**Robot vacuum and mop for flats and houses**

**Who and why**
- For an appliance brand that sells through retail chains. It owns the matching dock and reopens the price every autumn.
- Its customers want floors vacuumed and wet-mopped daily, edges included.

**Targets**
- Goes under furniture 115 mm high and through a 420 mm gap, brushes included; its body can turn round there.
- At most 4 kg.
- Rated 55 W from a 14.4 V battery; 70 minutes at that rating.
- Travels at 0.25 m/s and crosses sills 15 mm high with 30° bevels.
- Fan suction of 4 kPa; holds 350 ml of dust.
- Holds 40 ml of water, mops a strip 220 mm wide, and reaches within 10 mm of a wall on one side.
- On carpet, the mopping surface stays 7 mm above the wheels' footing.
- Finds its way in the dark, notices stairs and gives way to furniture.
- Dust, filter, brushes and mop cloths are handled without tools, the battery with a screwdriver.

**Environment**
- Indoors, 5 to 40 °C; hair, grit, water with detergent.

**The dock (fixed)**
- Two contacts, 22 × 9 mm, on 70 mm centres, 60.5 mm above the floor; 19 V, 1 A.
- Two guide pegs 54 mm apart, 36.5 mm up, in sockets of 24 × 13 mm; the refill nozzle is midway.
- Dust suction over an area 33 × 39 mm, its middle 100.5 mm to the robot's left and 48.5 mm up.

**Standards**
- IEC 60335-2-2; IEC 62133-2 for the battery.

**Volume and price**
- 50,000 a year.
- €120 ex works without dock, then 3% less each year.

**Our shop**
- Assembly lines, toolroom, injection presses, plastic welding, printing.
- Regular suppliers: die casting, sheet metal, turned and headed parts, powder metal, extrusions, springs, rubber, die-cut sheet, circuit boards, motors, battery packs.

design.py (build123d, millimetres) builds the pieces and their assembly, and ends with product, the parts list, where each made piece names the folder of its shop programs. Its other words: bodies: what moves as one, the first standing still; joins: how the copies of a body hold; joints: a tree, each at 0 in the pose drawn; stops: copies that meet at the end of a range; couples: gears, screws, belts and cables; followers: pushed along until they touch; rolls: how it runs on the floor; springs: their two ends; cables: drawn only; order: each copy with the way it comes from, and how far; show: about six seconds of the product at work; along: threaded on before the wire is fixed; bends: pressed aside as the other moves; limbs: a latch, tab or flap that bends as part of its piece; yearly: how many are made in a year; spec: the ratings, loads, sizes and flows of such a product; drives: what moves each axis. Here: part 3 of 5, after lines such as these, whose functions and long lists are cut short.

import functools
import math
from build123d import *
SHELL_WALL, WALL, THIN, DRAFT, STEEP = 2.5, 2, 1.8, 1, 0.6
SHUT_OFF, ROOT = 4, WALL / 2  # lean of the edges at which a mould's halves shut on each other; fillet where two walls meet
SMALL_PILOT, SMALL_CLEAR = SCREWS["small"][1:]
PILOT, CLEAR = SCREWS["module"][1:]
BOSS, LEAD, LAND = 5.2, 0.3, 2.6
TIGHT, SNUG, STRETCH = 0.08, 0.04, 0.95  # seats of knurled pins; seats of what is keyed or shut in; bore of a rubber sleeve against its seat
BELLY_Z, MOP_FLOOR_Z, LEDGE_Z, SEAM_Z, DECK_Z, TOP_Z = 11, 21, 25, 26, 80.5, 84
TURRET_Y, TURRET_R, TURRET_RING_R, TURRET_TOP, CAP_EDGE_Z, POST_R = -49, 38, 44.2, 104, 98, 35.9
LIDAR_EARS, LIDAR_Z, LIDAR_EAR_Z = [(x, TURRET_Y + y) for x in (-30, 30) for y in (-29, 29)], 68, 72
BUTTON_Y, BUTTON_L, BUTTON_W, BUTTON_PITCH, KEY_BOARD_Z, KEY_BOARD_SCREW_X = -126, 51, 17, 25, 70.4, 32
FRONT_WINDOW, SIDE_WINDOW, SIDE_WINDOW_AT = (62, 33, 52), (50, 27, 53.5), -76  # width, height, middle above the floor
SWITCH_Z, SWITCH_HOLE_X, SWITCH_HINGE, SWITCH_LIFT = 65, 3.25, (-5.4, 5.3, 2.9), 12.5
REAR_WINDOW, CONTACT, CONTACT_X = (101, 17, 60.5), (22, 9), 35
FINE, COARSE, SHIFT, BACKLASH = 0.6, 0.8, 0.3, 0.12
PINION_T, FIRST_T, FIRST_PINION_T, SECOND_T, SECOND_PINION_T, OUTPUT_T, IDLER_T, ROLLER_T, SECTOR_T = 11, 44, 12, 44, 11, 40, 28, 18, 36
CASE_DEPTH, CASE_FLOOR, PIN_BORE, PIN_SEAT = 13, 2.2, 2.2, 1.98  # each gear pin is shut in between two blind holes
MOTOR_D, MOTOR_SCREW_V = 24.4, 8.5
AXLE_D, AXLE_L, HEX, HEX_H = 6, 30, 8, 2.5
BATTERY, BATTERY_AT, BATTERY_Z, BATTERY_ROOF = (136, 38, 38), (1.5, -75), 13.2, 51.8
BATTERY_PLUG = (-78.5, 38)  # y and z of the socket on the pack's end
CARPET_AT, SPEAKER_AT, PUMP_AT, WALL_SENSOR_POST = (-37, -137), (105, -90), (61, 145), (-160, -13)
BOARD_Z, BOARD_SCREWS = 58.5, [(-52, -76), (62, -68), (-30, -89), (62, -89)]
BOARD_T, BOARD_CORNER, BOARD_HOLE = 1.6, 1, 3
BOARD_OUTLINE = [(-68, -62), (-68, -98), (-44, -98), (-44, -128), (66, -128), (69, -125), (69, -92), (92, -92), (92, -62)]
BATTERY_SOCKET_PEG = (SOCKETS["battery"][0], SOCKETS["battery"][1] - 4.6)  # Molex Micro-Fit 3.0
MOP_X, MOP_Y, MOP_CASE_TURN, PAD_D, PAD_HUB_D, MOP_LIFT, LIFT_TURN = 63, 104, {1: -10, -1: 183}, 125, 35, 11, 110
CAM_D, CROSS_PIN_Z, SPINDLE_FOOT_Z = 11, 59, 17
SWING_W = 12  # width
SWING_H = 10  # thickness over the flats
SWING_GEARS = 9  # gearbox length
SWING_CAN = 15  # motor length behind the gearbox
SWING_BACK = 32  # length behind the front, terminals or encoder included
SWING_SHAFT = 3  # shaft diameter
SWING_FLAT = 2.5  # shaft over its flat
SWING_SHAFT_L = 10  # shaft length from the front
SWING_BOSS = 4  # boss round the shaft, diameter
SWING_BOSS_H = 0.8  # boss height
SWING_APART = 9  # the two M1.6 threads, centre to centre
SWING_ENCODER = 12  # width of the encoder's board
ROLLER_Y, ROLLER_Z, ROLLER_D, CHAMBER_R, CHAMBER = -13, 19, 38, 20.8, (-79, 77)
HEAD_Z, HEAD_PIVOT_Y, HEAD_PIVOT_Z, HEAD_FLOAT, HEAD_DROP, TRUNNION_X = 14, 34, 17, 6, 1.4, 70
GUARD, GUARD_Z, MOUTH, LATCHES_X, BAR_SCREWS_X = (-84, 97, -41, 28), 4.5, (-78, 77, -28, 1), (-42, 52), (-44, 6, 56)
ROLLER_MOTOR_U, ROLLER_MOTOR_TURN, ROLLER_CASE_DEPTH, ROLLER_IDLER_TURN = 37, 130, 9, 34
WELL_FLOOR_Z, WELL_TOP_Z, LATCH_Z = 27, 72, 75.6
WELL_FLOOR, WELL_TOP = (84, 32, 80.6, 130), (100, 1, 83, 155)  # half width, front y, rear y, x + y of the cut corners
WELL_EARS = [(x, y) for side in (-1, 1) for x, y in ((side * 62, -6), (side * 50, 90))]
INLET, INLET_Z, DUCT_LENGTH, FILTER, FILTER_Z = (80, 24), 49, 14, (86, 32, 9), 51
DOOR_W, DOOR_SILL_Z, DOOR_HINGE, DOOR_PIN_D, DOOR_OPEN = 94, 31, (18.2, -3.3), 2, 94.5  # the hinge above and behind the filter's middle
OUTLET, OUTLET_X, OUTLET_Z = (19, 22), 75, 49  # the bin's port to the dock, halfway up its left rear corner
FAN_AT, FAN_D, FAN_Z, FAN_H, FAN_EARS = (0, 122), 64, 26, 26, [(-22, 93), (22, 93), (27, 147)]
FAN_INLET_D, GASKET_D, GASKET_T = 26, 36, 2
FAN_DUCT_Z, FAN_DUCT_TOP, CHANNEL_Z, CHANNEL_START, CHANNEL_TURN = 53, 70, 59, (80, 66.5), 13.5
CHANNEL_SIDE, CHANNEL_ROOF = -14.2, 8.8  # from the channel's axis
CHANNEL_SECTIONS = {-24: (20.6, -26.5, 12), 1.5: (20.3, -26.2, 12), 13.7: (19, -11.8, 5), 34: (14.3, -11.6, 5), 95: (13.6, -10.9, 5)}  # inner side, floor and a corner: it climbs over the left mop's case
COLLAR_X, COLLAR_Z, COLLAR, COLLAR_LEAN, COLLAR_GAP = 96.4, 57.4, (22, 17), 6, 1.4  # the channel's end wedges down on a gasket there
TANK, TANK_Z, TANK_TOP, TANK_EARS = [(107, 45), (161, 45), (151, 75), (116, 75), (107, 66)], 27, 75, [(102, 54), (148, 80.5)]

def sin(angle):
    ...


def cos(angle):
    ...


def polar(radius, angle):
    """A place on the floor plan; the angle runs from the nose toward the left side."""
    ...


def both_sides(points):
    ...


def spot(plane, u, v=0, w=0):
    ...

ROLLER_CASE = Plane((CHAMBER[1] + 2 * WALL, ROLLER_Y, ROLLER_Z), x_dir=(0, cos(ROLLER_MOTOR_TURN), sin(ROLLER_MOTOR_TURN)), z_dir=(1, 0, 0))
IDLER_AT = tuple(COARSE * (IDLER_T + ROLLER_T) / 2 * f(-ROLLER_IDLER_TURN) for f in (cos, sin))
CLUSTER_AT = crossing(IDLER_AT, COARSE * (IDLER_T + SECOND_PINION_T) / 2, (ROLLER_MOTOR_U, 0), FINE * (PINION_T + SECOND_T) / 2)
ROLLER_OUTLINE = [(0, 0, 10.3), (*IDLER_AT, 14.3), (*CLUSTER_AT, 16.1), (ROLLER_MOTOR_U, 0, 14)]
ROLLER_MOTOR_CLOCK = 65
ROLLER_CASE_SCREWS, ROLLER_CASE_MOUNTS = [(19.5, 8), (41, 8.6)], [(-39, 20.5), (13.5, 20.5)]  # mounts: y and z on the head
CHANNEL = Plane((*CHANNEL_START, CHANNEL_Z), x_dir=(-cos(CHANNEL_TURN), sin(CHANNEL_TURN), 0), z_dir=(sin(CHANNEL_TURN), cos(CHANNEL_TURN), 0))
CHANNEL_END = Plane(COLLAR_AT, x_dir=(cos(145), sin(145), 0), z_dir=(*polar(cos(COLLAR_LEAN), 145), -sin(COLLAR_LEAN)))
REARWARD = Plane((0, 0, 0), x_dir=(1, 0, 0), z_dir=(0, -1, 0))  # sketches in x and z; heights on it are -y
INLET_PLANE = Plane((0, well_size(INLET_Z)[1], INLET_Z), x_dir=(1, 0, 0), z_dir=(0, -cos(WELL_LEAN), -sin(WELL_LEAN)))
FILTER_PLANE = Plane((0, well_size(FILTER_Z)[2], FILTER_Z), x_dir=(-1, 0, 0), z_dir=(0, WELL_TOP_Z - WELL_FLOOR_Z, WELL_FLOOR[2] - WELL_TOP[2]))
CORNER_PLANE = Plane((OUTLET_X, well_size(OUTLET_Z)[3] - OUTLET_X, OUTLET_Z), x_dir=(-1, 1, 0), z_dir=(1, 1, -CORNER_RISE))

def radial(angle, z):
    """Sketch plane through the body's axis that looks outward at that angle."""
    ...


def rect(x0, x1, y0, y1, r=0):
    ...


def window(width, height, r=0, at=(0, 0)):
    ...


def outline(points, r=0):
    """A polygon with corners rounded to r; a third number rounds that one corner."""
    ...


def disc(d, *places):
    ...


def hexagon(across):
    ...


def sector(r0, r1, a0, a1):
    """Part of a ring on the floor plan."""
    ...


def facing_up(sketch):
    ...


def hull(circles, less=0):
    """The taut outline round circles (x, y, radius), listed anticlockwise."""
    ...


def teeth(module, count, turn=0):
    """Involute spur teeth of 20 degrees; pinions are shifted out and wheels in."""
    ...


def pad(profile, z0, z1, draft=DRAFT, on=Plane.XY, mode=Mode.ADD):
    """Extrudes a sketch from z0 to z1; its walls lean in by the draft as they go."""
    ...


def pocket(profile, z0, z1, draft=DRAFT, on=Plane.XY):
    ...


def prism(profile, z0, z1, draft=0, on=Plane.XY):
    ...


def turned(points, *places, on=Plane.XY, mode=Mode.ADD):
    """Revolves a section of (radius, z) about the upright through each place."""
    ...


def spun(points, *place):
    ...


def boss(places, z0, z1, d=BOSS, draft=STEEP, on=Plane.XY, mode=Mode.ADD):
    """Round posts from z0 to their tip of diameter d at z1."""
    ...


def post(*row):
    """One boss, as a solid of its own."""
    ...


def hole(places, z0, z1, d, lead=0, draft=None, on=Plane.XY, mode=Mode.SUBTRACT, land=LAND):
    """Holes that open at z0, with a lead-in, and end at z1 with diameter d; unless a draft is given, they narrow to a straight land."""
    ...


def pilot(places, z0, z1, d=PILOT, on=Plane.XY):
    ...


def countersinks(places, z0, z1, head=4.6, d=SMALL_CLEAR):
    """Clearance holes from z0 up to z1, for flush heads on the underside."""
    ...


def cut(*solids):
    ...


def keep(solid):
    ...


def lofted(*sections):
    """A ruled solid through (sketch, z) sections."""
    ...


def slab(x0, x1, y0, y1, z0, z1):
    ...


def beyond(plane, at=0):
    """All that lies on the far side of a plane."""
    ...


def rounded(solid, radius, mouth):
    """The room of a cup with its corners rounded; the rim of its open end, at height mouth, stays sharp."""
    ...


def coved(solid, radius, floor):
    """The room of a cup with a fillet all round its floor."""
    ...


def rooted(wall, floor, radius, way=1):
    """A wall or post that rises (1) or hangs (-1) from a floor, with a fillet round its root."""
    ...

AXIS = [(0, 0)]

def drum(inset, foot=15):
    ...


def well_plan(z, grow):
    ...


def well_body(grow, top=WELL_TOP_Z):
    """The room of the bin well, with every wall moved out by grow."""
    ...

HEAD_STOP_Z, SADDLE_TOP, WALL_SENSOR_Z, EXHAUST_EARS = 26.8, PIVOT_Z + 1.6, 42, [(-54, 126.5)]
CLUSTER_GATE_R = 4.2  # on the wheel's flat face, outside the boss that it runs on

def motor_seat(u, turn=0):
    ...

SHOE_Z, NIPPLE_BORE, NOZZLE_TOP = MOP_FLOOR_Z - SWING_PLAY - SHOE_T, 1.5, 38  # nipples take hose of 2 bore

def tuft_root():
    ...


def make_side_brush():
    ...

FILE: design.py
def make_bristle_tuft():
    stations = [((-36.5, -17.4), 7.2, 3.6, 2.6, 7), ((-61, -11.5), 3.4, 6, 2, 17), ((-86.5, -0.5), 0.7, 13, 1.2, 24)]  # place, height, width, depth, heading
    with BuildPart() as tuft:
        for at, z, width, depth, heading in stations:
            with BuildSketch(Plane((*at, z), x_dir=(sin(heading), cos(heading), 0), z_dir=(-cos(heading), sin(heading), 0))):
                Ellipse(width / 2, depth / 2)
        loft()
        cut(make_side_brush())
        add(tuft_root())
    return tuft.part


DISC_Z, PAD_Z, HUB_Z = 14, 8.2, 13  # as lifted
FLOAT = 2.3  # let down, the floor presses the disc's spring arms up so far, with about 5 N, and squeezes the pile by the rest
FLOAT_ARMS, FLOAT_R, FLOAT_Z, FLOAT_SLIT, FLOAT_TURN = 3, (20.5, 25.5), (16.8, 18.4), 1.5, 100  # radii, heights, slit and length of those arms


def make_mop_disc():
    """The ring that carries the pad hangs on curved spring arms, which press it on the floor and let it rise and tilt."""
    rim, hub, (r0, r1), (under, top), pitch = PAD_D / 2 - 2.5, PAD_HUB_D / 2 - 0.5, FLOAT_R, FLOAT_Z, 360 / FLOAT_ARMS
    ring_r = r1 + FLOAT_SLIT
    with BuildPart() as carrier:
        outside = [(0, HUB_Z), (hub - 0.2, HUB_Z, 0.6), (hub, under, 0.8), (ring_r + 0.1, under), (ring_r + 0.2, DISC_Z), (rim, DISC_Z), (rim - 0.4, DISC_Z + 4, 1)]
        inside = [(rim - 2.2, DISC_Z + 4), (rim - 2.3, DISC_Z + THIN, 0.8), (ring_r + THIN, DISC_Z + THIN, 0.8), (ring_r + THIN - 0.1, top), (hub - THIN + 0.2, top), (hub - THIN, HUB_Z + THIN, 0.8), (0, HUB_Z + THIN)]
        turned(outside + inside)
        add(rooted(post(AXIS, HUB_Z + 1, SPINDLE_FOOT_Z + 5, 12.6), HUB_Z + THIN, 0.8))
        for k in range(8):
            pad(Rot(0, 0, 45 * k) * rect(ring_r + 1, rim - 1.5, -0.6, 0.6), DISC_Z + 1, DISC_Z + 3.8, 0)
        with BuildSketch() as slits:
            with PolarLocations(0, FLOAT_ARMS):
                add(sector(r0 - FLOAT_SLIT, r0, 0, FLOAT_TURN + 12))  # under the arm, from its root on the hub
                add(sector(r1, ring_r, FLOAT_TURN + 8 - pitch, FLOAT_TURN))  # round it, to its end on the ring
                add(sector(r0 - FLOAT_SLIT, ring_r, FLOAT_TURN + 8, FLOAT_TURN + 12))
        pocket(facing_up(slits.sketch), top, under, 0)
        hole([(r * cos(45 * k + 22.5), r * sin(45 * k + 22.5)) for k in range(8) for r in (34, 47)], DISC_Z, DISC_Z + THIN, 7)  # let the water through
        pocket(hexagon(HEX + 0.25), SPINDLE_FOOT_Z + 5, SPINDLE_FOOT_Z, STEEP)
        hole(AXIS, SPINDLE_FOOT_Z, SPINDLE_FOOT_Z - 3, 6.05)
        hole(AXIS, HUB_Z, SPINDLE_FOOT_Z - 3, 3)
    return carrier.part


def make_mop_pad():
    """Chenille on a loop-cloth back."""
    tuft = Solid.make_cone(1.1, 2.1, 3.2, Plane.XY.offset(PAD_Z))
    fringe = Solid.make_cone(1.9, 1.2, 5, Plane((PAD_D / 2 - 5.2, 0, DISC_Z - 2.4), z_dir=(1, 0, -0.45)))
    with BuildPart() as cloth:
        turned([(PAD_HUB_D / 2, PAD_Z + 3), (PAD_D / 2 - 3, PAD_Z + 3), (PAD_D / 2 - 3, DISC_Z), (PAD_HUB_D / 2, DISC_Z)])
        rings = [PAD_HUB_D / 2 + 2.6 + 4.9 * k for k in range(8)]
        add([Rot(0, 0, 360 * (k + row / 2) / count) * Pos(r, 0) * tuft for row, r in enumerate(rings) for count in [int(r * 1.25)] for k in range(count)])
        add([Rot(0, 0, 6 * k) * fringe for k in range(60)])
    return cloth.part


SPINDLE_L, SPINDLE_HEX_H, CROSS_PIN_D = CROSS_PIN_Z + 4.5 - SPINDLE_FOOT_Z, 4, 2
SPINDLE_SHANK = [(AXLE_D / 2, SPINDLE_HEX_H), (AXLE_D / 2, SPINDLE_L - 0.8), (AXLE_D / 2 - 0.5, SPINDLE_L), (0, SPINDLE_L)]


def make_mop_spindle():
    with BuildPart() as spindle:
        pad(hexagon(HEX), 0, SPINDLE_HEX_H, 0)
        turned([(0, SPINDLE_HEX_H), *SPINDLE_SHANK])
        hole([(0, CROSS_PIN_Z - SPINDLE_FOOT_Z)], -4, 4, CROSS_PIN_D, draft=0, on=Plane.YZ)
    return spindle.part


# Roller head

SPOUT_W, SQUARE, TUBE_D, TUBE_HEX, TUBE = 44, 6, 18, 14, (-74, 72)
END_SLOTS = (12.2, 13)  # for the bearing cap and for the drive gear
ROLLER_TILT = 10  # at which the roller slides out of its socket
BARBS_X, BARB_Z = (7.4, 10.4), HEAD_Z + 1.5  # either side of each latch's finger pad


def chamber_body(grow, foot=HEAD_Z):
    """The roller's chamber with the spout to the bin; grow 0 is the room inside."""
    r = CHAMBER_R + grow
    face = lambda v: tuple(spot(INLET_PLANE, 0, v, DUCT_LENGTH + THIN - grow))[1:]
    top, low = face(14 + grow), face(-15 - grow / 2)
    with BuildPart() as body:
        with BuildSketch() as arch:
            with BuildLine():
                start, end = (ROLLER_Y - r * cos(3), ROLLER_Z + r * sin(3)), (ROLLER_Y + r * cos(3), ROLLER_Z + r * sin(3))
                ThreePointArc(start, (ROLLER_Y, ROLLER_Z + r), end)
                Polyline(end, (end[0] + (end[1] - foot) * sin(3), foot), (start[0] - (end[1] - foot) * sin(3), foot), start)
            make_face()
        pad(facing_up(arch.sketch), -90, 90, 0, Plane.YZ)
        keep(prism(rect(CHAMBER[0] - grow * WALL / THIN, CHAMBER[1] + grow * WALL / THIN, -60, 40), foot, 70, STEEP))
        spout = outline([(low[0] + (low[1] - foot) * sin(2), foot), low, top, (top[0] - 4 - grow, top[1] - 1), (ROLLER_Y - 8 - grow, ROLLER_Z + 17), (ROLLER_Y, foot)])
        add(prism(spout, -60, 60, on=Plane.YZ) & prism(rect(-SPOUT_W - grow, SPOUT_W + grow, -60, 40), foot, 70, DRAFT))
    return body.part


def end_slot(width):
    return hull([(ROLLER_Y, ROLLER_Z, width / 2), (ROLLER_Y, ROLLER_Z - 12, width / 2 + 12 * sin(SHUT_OFF))])


def spout_window():
    return window(INLET[0] - 6, INLET[1] - 4, 4)


def make_roller_housing():
    x0, x1 = CHAMBER
    with BuildPart() as housing:
        add(chamber_body(THIN))
        for y, top in ((GUARD[3] - 4, HEAD_Z + WALL), (ROLLER_Y - 25, HEAD_PIVOT_Z)):  # flanges
            flange = rect(x0 - WALL, x1 + WALL, ROLLER_Y, y, 1)
            pad(flange, HEAD_Z, top, 0)
            add(rooted(chamber_body(THIN), top, 0.8) & prism(rect(x0 - 1, x1 + 1, ROLLER_Y, y), HEAD_Z, top + 1))
        pad(rect(-TRUNNION_X, TRUNNION_X, 20, HEAD_PIVOT_Y + 2, 1), HEAD_Z, HEAD_PIVOT_Z, 0)
        pad(rect(-5, 3, -48.3, ROLLER_Y - 21, 1), HEAD_Z + 1, HEAD_PIVOT_Z + 1, 0)  # lug between the float stops
        pad(disc(4, (HEAD_PIVOT_Y, HEAD_PIVOT_Z)), -TRUNNION_X - 5, TRUNNION_X + 5, 0, Plane.YZ)
        for y, z in ROLLER_CASE_MOUNTS:
            pad(hull([(y, z, 2.3), (y, HEAD_PIVOT_Z - 0.5, 2.45)]), x1 + WALL - 8, x1 + WALL, 0, Plane.YZ)
        cut(rounded(chamber_body(0), THIN / 2, HEAD_Z))
        pocket(spout_window(), DUCT_LENGTH - 1, DUCT_LENGTH + THIN + 0.1, 0, INLET_PLANE)
        pocket(end_slot(END_SLOTS[0]), x0 - 3, x0 + 2, 0, Plane.YZ)
        pocket(end_slot(END_SLOTS[1]), x1 - 2, x1 + 3, 0, Plane.YZ)
        for x in LATCHES_X:
            pocket(rect(x - 12, x + 12, 25.3, HEAD_PIVOT_Y - 2.2), HEAD_Z - 1, 22, 0)
            for way in (-1, 1):  # ledges for the barbs
                pocket(rect(x + way * (BARBS_X[0] - 0.5), x + way * (BARBS_X[1] + 0.5), 31, HEAD_PIVOT_Y - 1), HEAD_PIVOT_Z + 2, BARB_Z - 0.1)
        pilot(ROLLER_CASE_MOUNTS, x1 + WALL, x1 + WALL - 7, SMALL_PILOT, Plane.YZ)
    return housing.part


ROLLER_MOUNTS_LOCAL = [tuple(ROLLER_CASE.to_local_coords(Vector(0, y, z)))[:2] for y, z in ROLLER_CASE_MOUNTS]


def make_roller_plate():
    with BuildPart() as plate:
        with BuildSketch() as plan:
            add(hull(ROLLER_OUTLINE))
            for at in ROLLER_MOUNTS_LOCAL:
                add(hull([(*at, 2.9), (at[0] * 0.3 + 6, at[1] * 0.3 - 2, 4)]))
        pad(facing_up(plan.sketch), 0, -WALL, 0)
        hole([CLUSTER_AT], 0, -0.3, 2 * CLUSTER_GATE_R + 2.6)  # room for the gear's gate mark
        boss([CLUSTER_AT], -0.3, 0.2, 5, 0)
        boss([IDLER_AT], 0, 3.6, 3.8)
        boss(ROLLER_CASE_SCREWS, 0, 4, 4.2)
        hole([CLUSTER_AT], 0.2, -1.2, PIN_SEAT, lead=0.2)
        hole([IDLER_AT], 3.6, -1.2, PIN_SEAT, lead=0.2)
        hole(AXIS, 0, -WALL, 11.2, lead=0.3)
        pilot(ROLLER_CASE_SCREWS, 4, -1, SMALL_PILOT)
        hole(ROLLER_MOUNTS_LOCAL, 0, -WALL, SMALL_CLEAR)
        motor_seat(ROLLER_MOTOR_U, ROLLER_MOTOR_CLOCK)
    return plate.part


def make_roller_case():
    top = ROLLER_CASE_DEPTH + THIN
    with BuildPart() as case:
        pad(hull(ROLLER_OUTLINE), 0, top)
        fillet(case.edges().group_by(Axis.Z)[-1], 1)
        towers = prism(disc(7.4, *ROLLER_CASE_SCREWS), ROLLER_CASE_DEPTH + 0.5, 4, DRAFT)
        cut(coved(prism(hull(ROLLER_OUTLINE, 1.5), 0, ROLLER_CASE_DEPTH, DRAFT) - towers, 0.75, ROLLER_CASE_DEPTH))
        boss([CLUSTER_AT, IDLER_AT], ROLLER_CASE_DEPTH, 8.8, 5, 0)
        boss(AXIS, ROLLER_CASE_DEPTH, 5.5, 4)  # the output gear turns on this stub
        boss([CLUSTER_AT, IDLER_AT], top, top + 1.1, 4.4, 10)  # caps over the pins
        hole([CLUSTER_AT, IDLER_AT], 8.8, top + 0.1, 2.05, lead=0.2)
        hole(ROLLER_CASE_SCREWS, top, 5.5, 4.5, draft=1)
        hole(ROLLER_CASE_SCREWS, 5.5, 4, SMALL_CLEAR)
    return case.part


def make_idler_gear():
    with BuildPart() as gear:
        pad(teeth(COARSE, IDLER_T), 3.8, 8.6, 0)
        turned([(3, 8.6), (3.2, 6.2), (7.8, 6.2), (8, 8.6)], mode=Mode.SUBTRACT)
        hole(AXIS, 3.8, 8.6, PIN_BORE, lead=0.2)
    return gear.part


def make_roller_gear():
    with BuildPart() as gear:
        pad(teeth(COARSE, ROLLER_T), 3.8, 8.8, 0)
        boss(AXIS, 3.8, 0.2, 12)
        boss(AXIS, 0.2, -4, 11)
        pocket(window(SQUARE + 0.35, SQUARE + 0.35), -4, 3.25, STEEP)
        hole(AXIS, 3.25, 3.6, 2.5)  # room for the drive plug's gate mark
        hole(AXIS, 8.8, 5.3, 4.2, lead=0.2)
    return gear.part


def make_roller_tube():
    """Its hexagon bore keys the plugs."""
    with BuildPart() as tube:
        pad(disc(TUBE_D), 0, TUBE[1] - TUBE[0], 0)
        pocket(hexagon(TUBE_HEX), 0, TUBE[1] - TUBE[0], 0)
    return tube.part


def helical(section, turn, length):
    """A section that twists by turn from the roller's middle to each end, as a chevron."""
    half = Solid.extrude_linear_with_rotation(section.faces()[0], (0, 0, 0), (0, 0, length / 2), turn)
    return [half, half.mirror(Plane.XY)]


VANE_TWIST, SLEEVE_R, VANES = 55, TUBE_D / 2 + 1.6, 4


def make_roller_sleeve():
    length = TUBE[1] - TUBE[0]
    vane = helical(outline([(SLEEVE_R - 0.8, -0.9), (ROLLER_D / 2 - 0.1, -0.5), (ROLLER_D / 2 - 0.1, 0.5), (SLEEVE_R - 0.8, 0.9)]), VANE_TWIST, length)
    with BuildPart() as sleeve:
        turned([(STRETCH * TUBE_D / 2, -length / 2), (SLEEVE_R, -length / 2), (SLEEVE_R, length / 2), (STRETCH * TUBE_D / 2, length / 2)])
        add([Rot(0, 0, 15 + k * 360 / VANES) * half for k in range(VANES) for half in vane])
    return sleeve.part


def make_bristle_row():
    with BuildPart() as row:
        add(helical(sector(SLEEVE_R, ROLLER_D / 2 - 0.5, 85, 95), VANE_TWIST, TUBE[1] - TUBE[0] - 4))
    return row.part


def roller_plug():
    with BuildPart() as plug:
        pad(disc(24), 0, 2, 0)
        add(lofted(*[(hexagon(TUBE_HEX + more), z) for more, z in ((-1, -8), (-0.04, -7.5), (TIGHT, -LAND), (TIGHT, 0))]))
        hole(AXIS, -8, 0, 10.6, draft=1.5)
    return plug.part


def make_drive_plug():
    with BuildPart() as plug:
        add(roller_plug())
        boss(AXIS, 2, 4.1, 9, 2)
        pad(window(SQUARE, SQUARE, 0.6), 4.1, 7, 0)
        add(lofted((window(SQUARE, SQUARE, 0.6), 7), (window(SQUARE - 2, SQUARE - 2, 0.6), 12)))  # lets the roller tilt out of its socket
        hole(AXIS, 0, 10.5, 2.8, draft=1)
    return plug.part


def make_idle_plug():
    with BuildPart() as plug:
        add(roller_plug())
        boss(AXIS, 0, -6, 6)
        hole(AXIS, 2, -6, 3 - TIGHT, lead=0.3)
    return plug.part


def make_bearing_cap():
    """Sits in the slot of the housing's end wall, where the guard holds it."""
    with BuildPart() as cap:
        pad(hull([(0, 0, 6), (0, -3, 6.05)]) & rect(-9, 9, HEAD_Z - ROLLER_Z, 9), 0, 5.3, STEEP)
        pad(disc(17) & rect(-9, 9, HEAD_Z - ROLLER_Z, 9), 0, -1.6, 0)
        hole(AXIS, -1.6, 2.4, 6 - SNUG, lead=0.3)
        hole(AXIS, 2.4, 4, 3.6)
    return cap.part


def guard_body(inset):
    x0, x1, y0, y1 = GUARD
    return lofted((rect(x0 + 4 + inset, x1 - 2.5 - inset, y0 + 10 + inset, y1 - 7 - inset, 1 + inset / 2), GUARD_Z + inset), (rect(x0 + 1.5 + inset, x1 - 0.8 - inset, y0 + 3.5 + 2 * inset, y1 - 3 - inset, 1 + inset / 2), BELLY_Z + 0.5 + (HEAD_Z - BELLY_Z - 0.5) * bool(inset)))


BAR_Y, GUARD_HOOKS_X = 12, (-50, 50)


def make_roller_guard():
    x0, x1, y0, y1 = GUARD
    base, lip = BELLY_Z + 0.5, ROLLER_Y - 25
    with BuildPart() as guard:
        pad(rect(x0, x1, y0, y1, 2.5), HEAD_Z, base, 0)
        add(guard_body(0))
        cut(coved(guard_body(1.6), 0.8, GUARD_Z + 1.6))
        boss([(x, BAR_Y) for x in BAR_SCREWS_X], GUARD_Z + 1, 13.5, 4.4)
        pad(rect(CHAMBER[0] - 3, CHAMBER[0] + 1, ROLLER_Y - 1, ROLLER_Y + 1), GUARD_Z + 1, HEAD_Z, STEEP)  # holds the bearing cap in
        pocket(rect(*MOUTH, 1), GUARD_Z - 1, 9.5, 0)
        end_wall = rooted(prism(rect(MOUTH[1], MOUTH[1] + 1.7, y0, y1), GUARD_Z + 1, HEAD_Z, STEEP), GUARD_Z + 1.6, 0.8) & beyond(Plane.YZ, MOUTH[1])
        add(end_wall & guard_body(0.8) - prism(disc(11.8, (ROLLER_Y, ROLLER_Z)), 70, 90, on=Plane.YZ))  # shuts the chamber under the housing's end wall
        pilot([(x, BAR_Y) for x in BAR_SCREWS_X], GUARD_Z, 12.4, SMALL_PILOT)
        for x in GUARD_HOOKS_X:  # hooks over the housing's front lip
            pocket(rect(x - 5, x + 5, lip - 0.1, lip + 1.2), 8, HEAD_Z, 0)
            hook = [(lip - 1.5, base + 1), (lip - 0.1, base + 1), (lip - 0.1, HEAD_PIVOT_Z + 0.1), (lip + 0.8, HEAD_PIVOT_Z + 0.1), (lip + 0.8, HEAD_PIVOT_Z + 1), (lip - 0.4, 20), (lip - 1.3, 20)]
            add(prism(outline(hook), x - 6, x + 6, on=Plane.YZ) & prism(rect(x - 4.8, x + 4.8, -50, 0), base, 21, SHUT_OFF))
        for x in LATCHES_X:  # sprung loops with a finger pad, which catch over the housing's rear bar
            back = HEAD_PIVOT_Y - 2.4
            loop = [(25.4, base + 1), (25.7, 23.6, 1.5), (back - 0.2, 23.6, 1.5), (back, base), (back - 1.2, base), (back - 1.4, 22.4), (26.9, 22.4), (26.6, base + 1)]
            pocket(rect(x - 11.5, x + 11.5, 26.6, 30), base - 1, HEAD_Z, 0)
            add(prism(outline(loop), x - 12, x + 12, on=Plane.YZ) & prism(rect(x - 11, x + 11, 0, 50), base, 25, SHUT_OFF))
            pad(rect(x - 7, x + 7, back - 1.2, 37, 0.5), base, base - 1.5, 0)
            for way in (-1, 1):
                barb = [(back - 0.6, BARB_Z), (back + 1, BARB_Z), (back + 1, BARB_Z + 0.4), (back - 0.6, BARB_Z + 3.2)]
                pad(outline(barb), x + way * BARBS_X[0], x + way * BARBS_X[1], 0, Plane.YZ)
    return guard.part


BLADE_X, BLADE_T, BLADE_SQUEEZED, BAR_COLLAR = (MOUTH[0] + 2, MOUTH[1] + 8), 1, 0.85, 4.4


def make_squeegee():
    """Its lip slopes to the floor behind the roller, and leads the dirt up."""
    y, under = MOUTH[3], GUARD_Z - BLADE_T
    with BuildPart() as blade:
        pad(outline([(BAR_Y + 5, GUARD_Z), (BAR_Y + 5, under), (y + 3.3, under), (y - 2.5, 0.3), (y - 2.5, 1), (y + 3, GUARD_Z)]), *BLADE_X, 0, Plane.YZ)
        hole([(x, BAR_Y) for x in BAR_SCREWS_X], GUARD_Z, under, BAR_COLLAR + 0.2)
    return blade.part


def make_squeegee_bar():
    sole, screws = GUARD_Z - 2.8, [(x, BAR_Y) for x in BAR_SCREWS_X]
    with BuildPart() as bar:
        pad(rect(*BLADE_X, MOUTH[3] + 4, BAR_Y + 9, 1.5), GUARD_Z - BLADE_SQUEEZED, sole, 0)
        fillet(bar.edges().group_by(Axis.Z)[0], 1)
        boss(screws, GUARD_Z - BLADE_SQUEEZED, GUARD_Z, BAR_COLLAR, 0)  # the screws clamp through these, not through rubber
        countersinks(screws, sole, GUARD_Z)
    return bar.part


def make_roller_duct():
    """Soft skirt from the well's window (z = 0) to the roller housing, on which its lip spreads."""
    mouth = lambda grow: window(INLET[0] + 2 * grow, INLET[1] + 2 * grow, 5 + grow)
    outside = [(1.3, THIN), (1.5, DUCT_LENGTH - 4), (3.5, DUCT_LENGTH + 0.35)]
    inside = [(-1.3, -0.4), (-1.2, THIN + 0.6), (0.5, 5), (0.55, DUCT_LENGTH - 4), (2.55, DUCT_LENGTH + 0.35)]
    with BuildPart() as duct:
        pad(mouth(-0.05), THIN, -0.4, 0)
        add(lofted(*[(mouth(grow), z) for grow, z in outside]))
        cut(lofted(*[(mouth(grow), z) for grow, z in inside]))
    return duct.part


# Bin, air way and tank


def emptying_port(grow):
    return window(OUTLET[0] + 2 * grow, OUTLET[1] + 2 * grow, 4 + grow / 2)


def well_windows():
    to_fan = rect(-34, 34, FAN_DUCT_Z + 2 - FILTER_Z, FAN_DUCT_TOP - 3.5 - FILTER_Z, 2)
    return [(window(*INLET, 5), INLET_PLANE), (to_fan, Plane(FILTER_PLANE.origin, x_dir=(-1, 0, 0), z_dir=(0, 1, 0))), (emptying_port(2.5), CORNER_PLANE)]


BIN_FEET = [(-30, 56), (30, 56)]


def make_bin_well():
    screw_wells = both_sides([(64, 9)])
    with BuildPart() as well:
        add(well_body(THIN))
        for x, y in WELL_EARS:
            pad(hull([(x, y, 3.4), (x, y + math.copysign(7, 40 - y), 3.6)]), WELL_TOP_Z, WELL_TOP_Z - WALL, 0)
        add(prism(disc(9.8, *screw_wells), 69, 54, DRAFT) - well_body(0.9))
        cut(rounded(well_body(0, WELL_TOP_Z + 1), THIN / 2, WELL_TOP_Z + 1))
        hole(screw_wells, 71, 55.6, 6, draft=1)
        hole(BIN_FEET, WELL_FLOOR_Z, WELL_FLOOR_Z - 0.6, 5)  # room for the gate mark on the bin's foot
        for profile, wall in well_windows():
            pocket(profile, -1, THIN + 1, 0, wall)
        hole(WELL_EARS, WELL_TOP_Z, WELL_TOP_Z - WALL, CLEAR)
    return well.part


BIN_PLAY, BIN_WALL = 0.7, 1.6
JAMB_DEPTH, CATCH, CATCH_V, CATCH_TURN = 8.6, (10.6, 1.1, 0.7), (-15, -9), 6  # length, thickness and barb of the door's two catches, and their heights
DOOR_AXIS = spot(FILTER_PLANE, 0, *DOOR_HINGE)
DOOR_SECTION = Plane((0, 0, 0), x_dir=(0, 1, 0), z_dir=(1, 0, 0))  # sketches in the door's height and thickness


def filter_plan(grow):
    return window(FILTER[0] + 2 * grow, FILTER[1] + 2 * grow, 4 + grow)


def bin_windows():
    return [(window(INLET[0] - 3, INLET[1] - 3, 4), INLET_PLANE), (emptying_port(0), CORNER_PLANE)]


def doorway(less=0):
    """The notch for the filter door in the bin's rear wall."""
    return prism(window(DOOR_W + 1.2 - 2 * less, 40, at=(0, WELL_TOP[2])), WELL_TOP_Z + 0.5, DOOR_SILL_Z + less, STEEP)


def make_dust_bin():
    floor, (_, y, z) = WELL_FLOOR_Z + BIN_PLAY, DOOR_AXIS
    behind_door, behind_jamb = (spot(FILTER_PLANE, 0, v, -depth).Y for v, depth in ((DOOR_SILL_Z - FILTER_Z, BIN_PLAY + BIN_WALL + 0.03), (CATCH_V[0], JAMB_DEPTH)))
    with BuildPart() as box:
        add(well_body(-BIN_PLAY))
        jambs = [(DOOR_W / 2 - 0.5, behind_door - BIN_WALL), (DOOR_W / 2 - 0.5, behind_jamb), (DOOR_W / 2 + 2.5, behind_jamb), (DOOR_W / 2 + 2.5, 90)]
        frame = prism(outline(jambs + [(-x, y) for x, y in jambs[::-1]]), floor + 1, WELL_TOP_Z + 1, STEEP)  # jambs and sill of the door
        cut(rounded(well_body(-BIN_PLAY - BIN_WALL, WELL_TOP_Z + 1) - frame, BIN_WALL / 2, WELL_TOP_Z + 1))
        for side in (1, -1):  # saddles for the door's pins
            pocket(hull([(y, z, DOOR_PIN_D / 2 + 0.1), (y, z + 5, DOOR_PIN_D / 2 + 0.35)]), side * DOOR_W / 2, side * (DOOR_W / 2 + 2.6), 0, Plane.YZ)
        cut(doorway() - slab(-DOOR_W, DOOR_W, behind_jamb - 1, behind_door, floor, DOOR_SILL_Z + 1.2))  # leaves a lip, on which the door shuts
        pocket(rect(-11, 11, behind_door, 90), floor, DOOR_SILL_Z, 0)  # for a fingertip under the door
        for at in BIN_FEET:
            pad(window(10, 30, 2, at), floor + 0.2, WELL_FLOOR_Z, 0)
        for profile, wall in bin_windows():
            pocket(profile, 0, -4, 0, wall)
    return box.part


def make_filter_door():
    """Swings up to empty the bin. The filter is pushed into its sleeve as far as the ledge."""
    (v, w), face, sill = DOOR_HINGE, -BIN_PLAY, DOOR_SILL_Z - FILTER_Z
    r, seat, edge, (length, thick, barb) = face - w, face - FILTER[2], DOOR_W / 2, CATCH
    with BuildPart() as door:
        with BuildSketch() as section:
            add(rect(sill - 1, v, face, face - BIN_WALL))
            add(Pos(v, w) * sector(r - BIN_WALL, r, 90, 180))
        pad(facing_up(section.sketch), -edge - 1, edge + 1, 0, DOOR_SECTION)
        for side in (1, -1):
            pad(hull([(v, w, r - 0.2), (v - r + 0.4, face - 0.4, 0.2)]), side * (edge - 1.4), side * (edge + 1), 0, DOOR_SECTION)
        keep(FILTER_PLANE.to_local_coords(doorway(0.2)))
        pad(filter_plan(1.4), face - 1, seat - 1.3, STEEP)
        pocket(filter_plan(0), face, seat, STEEP)
        pocket(filter_plan(-2.5), seat, seat - 1.3, 0)
        pad(rect(-10, 10, sill + 1, sill - 2.4, 0.8), face, face - 0.8, 0)  # lip to pull it by
        for side in (1, -1):
            pad(disc(DOOR_PIN_D, DOOR_HINGE), side * (edge - 1), side * (edge + 2.3), 0, DOOR_SECTION)
            root, knee = face - 1, -JAMB_DEPTH
            pocket(rect(side * (edge - 0.15), side * (edge + 1), CATCH_V[0] - 0.3, CATCH_V[1] + 0.3), face, face - BIN_WALL, 0)  # lets the steel through to the barb
            catch = [(edge - thick - 0.25, root), (edge - 0.15, root), (edge - 0.15, face - BIN_WALL), (edge, knee), (edge + barb, knee - 0.6), (edge + barb, knee - 1), (edge - 0.2, root - length), (edge - thick - 0.1, root - length)]
            add(prism(outline([(side * x, z) for x, z in catch]), 0, 20, on=Plane.XZ) & prism(rect(-50, 50, *CATCH_V), root, root - length - 1, SHUT_OFF))
    return door.part


VALVE, VALVE_T, VALVE_ROOT, VALVE_OPEN = (-11, 11, -15, 12.2, 4), 0.1, -11.6, 32  # plan with corner radius; it is glued on below its root
INLET_FLAP, INLET_FLAP_ROOT, INLET_FLAP_OPEN = (-41, 41, -12.5, 16, 3), 11.5, 55  # of the same film, glued on above its root
SEAL_T, CHANNEL_SEAL_T = 1, 2  # foam, squeezed by 30%
SEALS = {  # opening as width, height, corner radius and middle; width of the rim
    "inlet": (INLET[0] + 1, INLET[1] + 1, 5.5, 0, 3),
    "filter": (FILTER[0] + 0.8, FILTER[1] + 0.8, 4.4, 0, 2),
    "port": (OUTLET[0] + 5.6, OUTLET[1] + 7.2, 5, -0.8, 2.5),
    "channel": (26, 16.4, 3.5, 0, 2.2),
}


def make_bin_valve():
    """A reed that the robot's own suction draws onto the emptying port, and that the dock's suction lifts."""
    with BuildPart() as valve:
        pad(rect(*VALVE), 0, VALVE_T, 0)
    return valve.part


def make_inlet_flap():
    """Lies inside on the bin's sloping inlet and keeps the dirt in, until the fan's air lifts it."""
    with BuildPart() as flap:
        pad(rect(*INLET_FLAP), 0, VALVE_T, 0)
    return flap.part


def seal(width, height, corner, middle, rim, thickness=SEAL_T):
    with BuildPart() as gasket:
        pad(window(width + 2 * rim, height + 2 * rim, corner + rim, (0, middle)), 0, thickness, 0)
        pocket(window(width, height, corner, (0, middle)), 0, thickness, 0)
    return gasket.part


def make_inlet_gasket():
    return seal(*SEALS["inlet"])


def make_filter_gasket():
    return seal(*SEALS["filter"])


def make_port_gasket():
    return seal(*SEALS["port"])


def make_channel_gasket():
    return seal(*SEALS["channel"], CHANNEL_SEAL_T)

KEY_W, KEY_T, NOSE_W, LATCH_ROOT, LATCH_TURN = 24, 2.7, 12, (-29, 15.5), 4.5
GRIP_Z, REAR_GRIP = WELL_TOP_Z + BIN_WALL, (17, 70)  # floor of both grips; half width and front of the rear one


def grip_plans(grow):
    """The thumb's hollow before the latch key, with the slot for its arm, and the finger's notch at the rear."""
    (x, y), half = LATCH_ROOT, KEY_W / 2 + 2.5 + grow
    left, front, rear = x - 6 - grow, y - 3.2 - grow, y + 5.5 + grow
    thumb = outline([(-half, -9), (half, -9), (half, rear), (left, rear), (left, front), (-half, front)], 1.8)
    return [thumb, rect(-REAR_GRIP[0] - grow, REAR_GRIP[0] + grow, REAR_GRIP[1] - grow, 95, 2 + grow)]


def make_bin_cover():
    top = DECK_Z - 0.1
    plan = lambda grow: outline(well_plan(WELL_TOP_Z, grow))
    with BuildPart() as cover:
        pad(plan(-BIN_PLAY + 0.2), WELL_TOP_Z, top)
        room = prism(plan(-BIN_PLAY - BIN_WALL), WELL_TOP_Z, top - BIN_WALL, DRAFT) - [prism(grip, top - 1, WELL_TOP_Z, DRAFT) for grip in grip_plans(BIN_WALL)]
        cut(rounded(room, BIN_WALL / 2, WELL_TOP_Z), *[coved(prism(grip, top, GRIP_Z, DRAFT), BIN_WALL / 2, GRIP_Z) for grip in grip_plans(0)])
        for side in (1, -1):  # hold the door's pins down in their saddles
            pad(window(1.6, 1.9, at=(side * (DOOR_W / 2 + 1.6), DOOR_AXIS.Y)), top - 1, DOOR_AXIS.Z + DOOR_PIN_D / 2 + 0.15, STEEP)
            pad(rect(side * (DOOR_W / 2 + 1), side * (DOOR_W / 2 + 2.2), DOOR_AXIS.Y, DOOR_AXIS.Y + 1.6), top - 1, WELL_TOP_Z, STEEP)
    return cover.part


def make_bin_latch():
    """A key on a spring arm: a thumb before it draws it back, and its nose leaves the deck's edge; a slope under the nose leads it in."""
    sole, (x, y) = GRIP_Z + 0.2, LATCH_ROOT
    with BuildPart() as latch:
        pad(rect(x - 4.8, x, y - 2, y + 4.3), GRIP_Z, GRIP_Z + 3, STEEP)  # welded down
        pad(rect(x - 3, 0, y - KEY_T / 2, y + KEY_T / 2), sole, sole + 4.5, STEEP)
        pad(window(KEY_W, KEY_T + 0.4, 0.5, (0, y)), sole, DECK_Z - 0.3, STEEP)
        pad(rect(0.5 - KEY_W / 2, KEY_W / 2 - 0.5, 2.2, y), sole, LATCH_Z - 0.2, 0)
        pad(outline([(2.8, sole), (0.9, sole), (-0.6, LATCH_Z - 0.5), (-0.6, LATCH_Z - 0.2), (2.8, LATCH_Z - 0.2)]), -NOSE_W / 2, NOSE_W / 2, 0, Plane.YZ)
    return latch.part


FILTER_RIM = 2.5


def make_filter_frame():
    with BuildPart() as frame:
        pad(filter_plan(0.2), -FILTER[2], 0, 0)  # rubber, squeezed in the door's sleeve
        pocket(filter_plan(-FILTER_RIM), -FILTER[2], 0, 0)
        pad(window(10, 9, 1, (6.5 - FILTER[0] / 2, 1)), -0.8, 0, 0)  # pull tab
    return frame.part


def make_filter_pleats():
    half, count = FILTER[0] / 2 - FILTER_RIM, 56
    fold = [(-half + 2 * half * k / count, 2 + 6 * (k % 2)) for k in range(count + 1)]
    with BuildPart() as pleats:
        pad(outline(fold + [(x, y + 0.9) for x, y in fold[::-1]]), -FILTER[1] / 2, FILTER[1] / 2, 0, Plane((0, 0, 0), x_dir=(1, 0, 0), z_dir=(0, 1, 0)))
        keep(prism(filter_plan(-FILTER_RIM), -FILTER[2], 0))
    return pleats.part


def fan_duct_body(inset):
    y0, y1 = 82, FAN_AT[1] + 19
    at = lambda y, half, lean: (rect(-half + inset, half - inset, FAN_DUCT_Z + lean + inset, FAN_DUCT_TOP - 1.5 - lean - inset, 3 - inset), -y)
    return REARWARD.location * lofted(at(y0, 37, 0), at(y1 - inset, 20, 0.6))


def make_fan_duct():
    with BuildPart() as duct:
        add(fan_duct_body(0))
        room = fan_duct_body(1.6)
        cut(room.fillet(0.8, room.faces().sort_by(Axis.Y)[-1].edges()))
        keep(beyond(FILTER_PLANE, THIN))
        hole([FAN_AT], FAN_DUCT_Z - 1, FAN_DUCT_Z + 3, FAN_INLET_D, draft=0)
    return duct.part


def make_fan_gasket():
    return ring(FAN_INLET_D, GASKET_D, GASKET_T)


def exhaust_body(inset):
    """The wall that the fan's outlet enters leans, so that the steel shuts in its notch."""
    foot = MOP_FLOOR_Z + WALL
    plan = outline([(-30, 131 + inset), (-30, 155.8 - inset), (-56 - inset, 155.8 - inset), (-56 - inset, 180), (-95 + inset, 180), (-95 + inset, 131 + inset)])
    return prism(plan, foot, 69 - inset, STEEP) & prism(rect(-110, -35 - inset, 120, 190), foot, 70, SHUT_OFF)


def rim_room():
    """The duct's foot follows the chassis' rim."""
    return spun([(163, 22), (180, 22), (180, SEAM_Z + 0.2), (171, SEAM_Z + 0.2)])


def make_exhaust_duct():
    x, y = EXHAUST_EARS[0]
    with BuildPart() as duct:
        add(exhaust_body(0))
        cut(rounded(exhaust_body(1.6), 0.8, MOP_FLOOR_Z + WALL))
        keep(drum(WALL + 0.3))
        cut(rim_room())
        pocket(rect(-42, -30, 134, 152.6), 20, FAN_Z + FAN_H - 1.8, STEEP)
        pad(rect(x - 3.3, x + 3.3, y - 3.3, 132), 30, 32, 0)
        hole(EXHAUST_EARS, 30, 32, CLEAR)
    return duct.part


def channel_body(inset):
    """On the slope the sections also move along, to keep the wall even."""
    sections = []
    for z, (inner, floor, corner) in CHANNEL_SECTIONS.items():
        lean, r = inset + z * sin(STEEP), 5 - inset
        x0, x1, y0, y1 = CHANNEL_SIDE + lean, inner - inset, floor + inset, CHANNEL_ROOF - lean
        sections.append((outline([(x0, y0, corner - inset), (x1, y0, r), (x1, y1, r), (x0, y1, r)]), z - 0.4 * inset))
    return lofted(*sections)


def channel_ends():
    """What the channel is trimmed to: the room of the well, and that of its gasket."""
    return [CHANNEL.to_local_coords(body) for body in (well_body(THIN), beyond(CHANNEL_END, -COLLAR_GAP))]


def make_emptying_channel():
    with BuildPart() as channel:
        add(channel_body(0))
        pad(rect(CHANNEL_SIDE - 1, CHANNEL_SIDE + 3, -22.5, -19.5), -14, -12, 0)  # takes the gate, away from both sealing faces
        cut(channel_body(1.5), *channel_ends())
    return channel.part


def tank_body(inset):
    with BuildSketch() as plan:
        add(outline(TANK, 4))
        if inset:
            offset(amount=-inset)
    return prism(facing_up(plan.sketch), TANK_Z, TANK_TOP - inset, STEEP)


TANK_NIPPLES = [(133, 32), (133, 63), (133, 70.5)]  # x and z of outlet, inlet and overflow, which is also the breather
LEVEL_AT, LEVEL_D = (118, 56), 8  # the level switch in its roof tells the dock to stop


def tank_ears():
    return [hull([(x, y, 3.3), (x + dx, y + dy, 3.5)]) for (x, y), (dx, dy) in zip(TANK_EARS, ((7, 0), (-2, -8)))]


def make_water_tank():
    with BuildPart() as tank:
        add(tank_body(0))
        boss(TANK_NIPPLES, -74, -80, 3.2, 2, REARWARD)
        for ear in tank_ears():
            pad(ear, 30, 32, 0)
        cut(tank_body(1.5))
        boss([LEVEL_AT], TANK_TOP - 1, TANK_TOP - 4, LEVEL_D + 2.6)
        hole([LEVEL_AT], TANK_TOP, TANK_TOP - 4, LEVEL_D - TIGHT, LEAD)
        hole(TANK_NIPPLES, -80, -72, NIPPLE_BORE, draft=1, on=REARWARD)
        hole(TANK_EARS, 30, 32, CLEAR)
    return tank.part


def make_tank_floor():
    with BuildPart() as floor:
        pad(outline(TANK, 4), TANK_Z, TANK_Z - 1.5, 0)
        add(tank_body(1.6) & slab(0, 200, 0, 200, TANK_Z, TANK_Z + 1.2))
    return floor.part


# Boards


def make_main_board():
    with BuildPart() as board:
        pad(outline(BOARD_OUTLINE, BOARD_CORNER), 0, BOARD_T, 0)
        hole([*BOARD_SCREWS, BATTERY_SOCKET_PEG], 0, BOARD_T, BOARD_HOLE)
    return board.part


KEY_BOARD = (74, 22)


def make_key_board():
    with BuildPart() as board:
        pad(window(*KEY_BOARD, BOARD_CORNER), 0, BOARD_T, 0)
        hole(both_sides([(KEY_BOARD_SCREW_X, 0)]), 0, BOARD_T, BOARD_HOLE)
    return board.part


# Bought units


def can_motor(length, socket_turn, encoder=False):
    """Face at z = 0 with two M3 threads, can below it, a socket on the end cap."""
    with BuildPart() as motor:
        turned([(0, 1.6), (3.2, 1.6), (3.2, 0), (MOTOR_D / 2, 0, 0.8), (MOTOR_D / 2, 2 - length), (MOTOR_D / 2 - 0.5, 2 - length), (MOTOR_D / 2 - 0.5, -length), (0, -length)])
        if encoder:
            pad(disc(22), -length, -length - 1, 0)
            pad(window(4, 3, at=(0, 8.5)), -length - 1, -length - 3.5, 0)  # Hall sensor
        pad(Rot(0, 0, socket_turn) * rect(7, MOTOR_D / 2, -4, 4), -length, -length - 3.4, 0)
        hole([(0, MOTOR_SCREW_V), (0, -MOTOR_SCREW_V)], 0, -3.7, 3, draft=0)
        hole(AXIS, 1.6, -length - 1, 2.06, draft=0)
        hole(AXIS, -4, 4 - length, 16, draft=0)
    return motor.part


def can_rotor(length, encoder=False):
    with BuildPart() as rotor:
        turned([(0, 6), (0.8, 6), (1, 5.8), (1, -4.3), (7.5, -4.3), (7.5, 4.3 - length), (1, 4.3 - length), (1, -length - 1.3), (0, -length - 1.3)])
        if encoder:
            pad(disc(12), -length - 1.3, -length - 3.3, 0)  # magnet disc
    return rotor.part


def make_swing_motor():
    end = -SWING_GEARS - SWING_CAN
    top = Align.CENTER, Align.CENTER, Align.MAX
    with BuildPart() as motor:
        Box(SWING_W, SWING_H, 1.5, align=top)  # front plate
        with Locations((0, 0, -SWING_GEARS + 1)):
            Box(SWING_W, SWING_H, 1, align=top)
        with Locations((SWING_W / 2 - 1.1, 1.1 - SWING_H / 2, -0.5), (1.1 - SWING_W / 2, SWING_H / 2 - 1.1, -0.5)):
            Cylinder(1, SWING_GEARS - 1, align=top)  # posts between the plates
        with Locations((-1.8, -1.8, 0.8 - SWING_GEARS)):
            Cylinder(2.9, 3.2, align=(Align.CENTER, Align.CENTER, Align.MIN))  # a middle gear
        Cylinder(SWING_BOSS / 2, SWING_BOSS_H, align=(Align.CENTER, Align.CENTER, Align.MIN))
        Cylinder(SWING_SHAFT / 2 + 0.03, 4, mode=Mode.SUBTRACT)
        with Locations((-SWING_APART / 2, 0, 0), (SWING_APART / 2, 0, 0)):
            Cylinder(0.8, 4, mode=Mode.SUBTRACT)
        with BuildSketch(Plane.XY.offset(-SWING_GEARS)):
            Circle(SWING_W / 2)
            Rectangle(SWING_W + 1, SWING_H, mode=Mode.INTERSECT)
        extrude(amount=-SWING_CAN)
        with Locations((0, 0, end)):
            Cylinder(2.5, 1, align=top)  # rear bearing
        with Locations((-4, 0, end), (4, 0, end)):
            Box(0.4, 1.8, 3, align=top)  # terminals
        with Locations((0, 0, end - 2)):
            Box(SWING_ENCODER, SWING_H, 1, align=top)
            Cylinder(0.5, 4, align=top)
        with Locations((0, 0, -SWING_BACK)):
            Cylinder(3.8, 3, align=(Align.CENTER, Align.CENTER, Align.MIN))  # magnet on the motor's rear shaft
    return motor.part


def make_swing_shaft():
    with BuildPart() as shaft:
        with Locations((0, 0, -4.5)):
            Cylinder(SWING_SHAFT / 2, SWING_SHAFT_L + 4.5, align=(Align.CENTER, Align.CENTER, Align.MIN))
        with Locations((0, SWING_FLAT - SWING_SHAFT / 2, SWING_BOSS_H + 0.2)):
            Box(SWING_SHAFT, SWING_SHAFT, SWING_SHAFT_L, align=(Align.CENTER, Align.MIN, Align.MIN), mode=Mode.SUBTRACT)
        with BuildSketch(Plane.XY.offset(-4.5)):
            Circle(3.3)
            with PolarLocations(3.5, 22):
                Rectangle(0.9, 0.5)  # teeth of the last gear
        extrude(amount=2.8)
    return shaft.part


def make_fan():
    """Volute with its outlet toward -x, motor in the hub, inlet on top."""
    with BuildPart() as fan:
        pad(disc(FAN_D), 0, FAN_H - 1, 0)
        pad(rect(-38, 0, 12.6, 30, 1), 0.5, FAN_H - 2.2, 0)
        pad(disc(37), FAN_H - 1, FAN_H, 0)
        for x, y in FAN_EARS:
            ear = (x - FAN_AT[0], y - FAN_AT[1])
            pad(hull([(*ear, 3.3), (ear[0] * 0.8, ear[1] * 0.8, 4)]), 30 - FAN_Z, 32 - FAN_Z, 0)
            hole([ear], 0, 10, CLEAR, draft=0)
        pocket(disc(FAN_D - 3), 10, FAN_H - 3, 0)
        pocket(rect(-39, 0, 14, 28.6), 10, FAN_H - 3.6, 0)
        hole(AXIS, FAN_H, 10, FAN_INLET_D, draft=0)
        hole(AXIS, 10, 2, 3.05, draft=0)
    return fan.part


def make_impeller():
    with BuildPart() as impeller:
        turned([(0, 2.1), (1.5, 2.1), (1.5, 10.6), (25, 10.6), (25, 11.8), (5, 11.8), (2.5, 19), (0, 19)])
        with BuildSketch() as blades:
            with PolarLocations(0, 9):
                add(outline([(9, 0), (17, 6), (20.5, 13.5), (19.7, 14), (16.2, 6.6), (8.5, 0.8)]))
        pad(blades.sketch, 11.8, 20.5, 0)
        turned([(13, 21.5), (13, 20.5), (25, 20.5), (25, 21.5)])
    return impeller.part


def make_lidar_base():
    with BuildPart() as base:
        pad(hull([(0, 0, 33.5), (0, -45, 13)]), LIDAR_Z, 77.5, 0)
        for x, y in LIDAR_EARS:
            pad(hull([(x, y - TURRET_Y, 3.6), (x * 0.7, (y - TURRET_Y) * 0.7, 5)]), LIDAR_EAR_Z - WALL, LIDAR_EAR_Z, 0)
            hole([(x, y - TURRET_Y)], LIDAR_Z, 80, CLEAR, draft=0)
        pad(window(8, 5, at=(8, 9)), LIDAR_Z, LIDAR_Z - 3.4, 0)  # socket
        hole(AXIS, 77.5, 72, 25.1, draft=0)
    return base.part


def make_lidar_head():
    with BuildPart() as head:
        turned([(0, 72.1), (12.5, 72.1), (12.5, 78), (32.3, 78), (32.3, 100.5, 2), (0, 100.5)])
        for x in (-9, 0, 9):  # laser and receiver
            pocket(window(7, 8, 1.5, (x, 0)), 34, 26, 0, radial(140, 92))
    return head.part


def make_battery():
    length, width, height = BATTERY
    y, z = BATTERY_PLUG[0] - BATTERY_AT[1], BATTERY_PLUG[1] - BATTERY_Z
    with BuildPart() as pack:
        pad(window(width, height, 9, (0, height / 2)), -length / 2, length / 2, 0, Plane.YZ)
        keep(prism(window(length, width, 5), 0, height))
        pad(rect(length / 2, length / 2 + 6.5, y - 5.5, y + 5.5), z, z + 8, 0)  # socket, Molex Micro-Fit 3.0
    return pack.part


def make_obstacle_module():
    """Camera between two line lasers."""
    with BuildPart() as module:
        pad(window(56, 24, 3), 0, 10, 0, REARWARD)
        pad(rect(-20, 20, -1, 8, 2), -8, -6, 0)
        for x, d in ((-20, 6), (0, 9), (20, 6)):
            pad(disc(d, (x, 0)), 10, 11, 0, REARWARD)
        hole(both_sides([(15, 4.5)]), -8, -6, CLEAR)
    return module.part


def wall_sensor_place():
    return radial(SIDE_WINDOW_AT, SIDE_WINDOW[2])


def make_wall_sensor():
    on = wall_sensor_place()
    with BuildPart() as sensor:
        pad(window(42, 22, 3), 160, 165.5, 0, on)
        pad(window(52, 31, 3), 164.5, 165.5, 0, on)  # blanks the bumper's window
        pad(window(34, 17, 4), 165.5, 169.6, 0, on)
        add(prism(hull([(*WALL_SENSOR_POST, 3.3), (*polar(162.8, SIDE_WINDOW_AT - 5), 2.2)]), WALL_SENSOR_Z, WALL_SENSOR_Z + WALL))
        hole([WALL_SENSOR_POST], WALL_SENSOR_Z, WALL_SENSOR_Z + WALL, CLEAR)
    return sensor.part


def make_cliff_sensor():
    with BuildPart() as sensor:
        pad(window(20, 7.4), 9, 0, STEEP)
        hole(both_sides([(4.5, 0)]), 0, 3, 5.4)
        turned([(0, 0.3), (1.2, 0.6), (2, 1.6), (2, 3), (0, 3)], *both_sides([(4.5, 0)]))
    return sensor.part


def make_carpet_sensor():
    with BuildPart() as sensor:
        turned([(0, 0), (8, 0), (8.3, 0.3), (8.3, 9), (0, 9)])
    return sensor.part


def make_speaker():
    with BuildPart() as speaker:
        turned([(0, 0.9), (12.5, 0.2), (12.5, 0), (14, 0), (14, 2), (8, 3), (8, 5), (0, 5)])
    return speaker.part


def make_pump():
    with BuildPart() as pump:
        turned([(0, 0), (8.2, 0), (8.5, 0.3), (8.5, 20), (9, 20), (9, 34, 1), (0, 34)])
        boss([(5, 0), (-3, 4), (-3, -4)], 34, 39, 3, 0)  # inlet and two outlets
    return pump.part


def make_hose_elbow():
    with BuildPart() as nozzle:
        turned([(0, -4), (1.5, -4), (1.5, 0), (2.5, 0), (2.5, 5), (0, 5)])
        pad(disc(3, (0, 2.8)), 0, 7, 0, Plane.YZ)
        hole(AXIS, -4, 3.3, 1.2, draft=0)
        hole([(0, 2.8)], 7, 0, 1.2, draft=0, on=Plane.YZ)
    return nozzle.part


def make_check_valve():
    """An elbow with a duckbill in its body, which lets water in at the stem only."""
    with BuildPart() as valve:
        add(make_hose_elbow())
        turned([(0.6, 0), (2.8, 0), (2.8, 1.2), (0.6, 1.2)])
    return valve.part


def make_level_sensor():
    """Its prism hangs in the tank, a little under the overflow."""
    with BuildPart() as sensor:
        turned([(0, -8), (LEVEL_D / 2 - 0.5, -4.5), (LEVEL_D / 2, -4), (LEVEL_D / 2, 0), (5.5, 0), (5.5, 2.4, 0.5), (0, 2.4)])
    return sensor.part


def make_dock_receiver():
    with BuildPart() as receiver:
        add(prism(window(36, 12.9, 2, (0, REAR_WINDOW[2])), -164, -175, 0, REARWARD) & drum(1.5))
    return receiver.part


def make_switch_case():
    with BuildPart() as case:
        pad(rect(-6.4, 6.4, -1.5, 5, 0.4), 0, 5.8, 0)
        for x in (-5, 0, 5):
            pad(window(0.5, 3.5, at=(x, -3.2)), 2.3, 3.5, 0)
        hole(both_sides([(SWITCH_HOLE_X, 0)]), 0, 5.8, 2, draft=0)
        hole([SWITCH_HINGE[:2]], 1.2, 4.6, 1.3, draft=0)
    return case.part


def make_switch_lever():
    with BuildPart() as lever:
        pad(disc(1.2), -1.6, 1.6, 0)
        pad(rect(0, 10.8, -0.15, 0.15), -1.6, 1.6, 0)
    return lever.part


def pan_screw(d, length, head, high, pointed=True):
    tip = [(0.1 * d, -length), (d / 2, 0.8 * d - length)] if pointed else [(0.38 * d, -length), (d / 2, 0.3 - length)]
    with BuildPart() as screw:
        turned([(0, -length), *tip, (d / 2, 0), (head / 2, 0), (head / 2, high / 2), (head / 3, high), (0, high)])
        for turn in (0, 90):
            pocket(Rot(0, 0, turn) * window(d, d / 4), high, high / 3, 0)
    return screw.part


def countersunk_screw(d, length):
    with BuildPart() as screw:
        turned([(0, -length), (0.05 * d, -length), (d / 2, 1.2 * d - length), (d / 2, -d / 2), (d, 0), (0, 0)])
        for turn in (0, 90):
            pocket(Rot(0, 0, turn) * window(d, d / 4), 0, -d / 3, 0)
    return screw.part


def dowel(d, length):
    with BuildPart() as pin:
        turned([(0, 0), (0.4 * d, 0), (d / 2, 0.1 * d), (d / 2, length - 0.1 * d), (0.4 * d, length), (0, length)])
    return pin.part


def ring(bore, outside, length):
    with BuildPart() as part:
        turned([(bore / 2, 0), (outside / 2, 0), (outside / 2, length), (bore / 2, length)])
    return part.part


def spring_pin(d, length):
    with BuildPart() as pin:
        add(dowel(d, length))
        hole(AXIS, 0, length, 0.6 * d, draft=0)
        pocket(rect(-0.06 * d, 0.06 * d, -d, 0), 0, length, 0)
    return pin.part


# Where each copy stands, what it moves with, how it is held, and in which order it goes in

PLACES, BODIES, JOINS, JOINTS, COUPLES, DRIVES = {}, {"frame": []}, [], [], [], []
UP, DOWN, HERE = (0, 0, 1), (0, 0, -1), Location()
SIDES = {1: "left", -1: "right"}
BIN_LIFT, DOOR_CATCHES = 60, {word + " door catch": CATCH_TURN for word in SIDES.values()}


def fit(piece, body, *places):
    """Enters copies of a piece and gives their names."""
    stands = PLACES.setdefault(piece, [])
    names = [f"{piece}-{len(stands) + k + 1}" for k in range(len(places))]
    stands += places
    BODIES.setdefault(body, []).extend(names)
    return names


def one(piece, body="frame", place=HERE):
    return fit(piece, body, place)[0]


def on(plane, points, z=0, flip=False):
    """Places on a plane; flipped, a screw's head looks down the plane's z."""
    return [plane.location * Pos(*p, z) * Rot(180 * flip, 0, 0) for p in points]


def put(names, way=None, travel=30, **more):
    step = {"put": [names] if isinstance(names, str) else list(names), **more}
    return step | {"from": [round(v, 4) for v in way], "travel": travel} if way else step


def swung(name, at, axis, angle, *moves):
    """A step for what leaves by turning about a point, then by these moves, and then downward."""
    return put(name, turn={"at": list(at), "axis": list(axis), "angle": angle}, path=[[round(v, 2) for v in move] for move in (*moves, (0, 0, -50))])


def join(a, b, how):
    # plastics are welded by ultrasound in a nest; their energy directors aren't drawn
    JOINS.extend([name, b, how] for name in ([a] if isinstance(a, str) else a))


def joint(name, base, at, axis, kind="hinge", **more):
    JOINTS.append({"name": name, "type": kind, "on": base, "moves": name, "at": [round(v, 3) for v in at], "axis": [round(v, 4) for v in axis], **more})


def mesh(follower, driver, ratio, between, **more):
    COUPLES.append({"follows": follower, "drive": driver, "ratio": ratio, "between": between, **more})


def meshing(turn, count, toward, other):
    """The turn of a gear of `other` teeth that lies toward that angle from one of `count` teeth at `turn`."""
    return toward + 180 + 180 / other - (turn - toward) * count / other
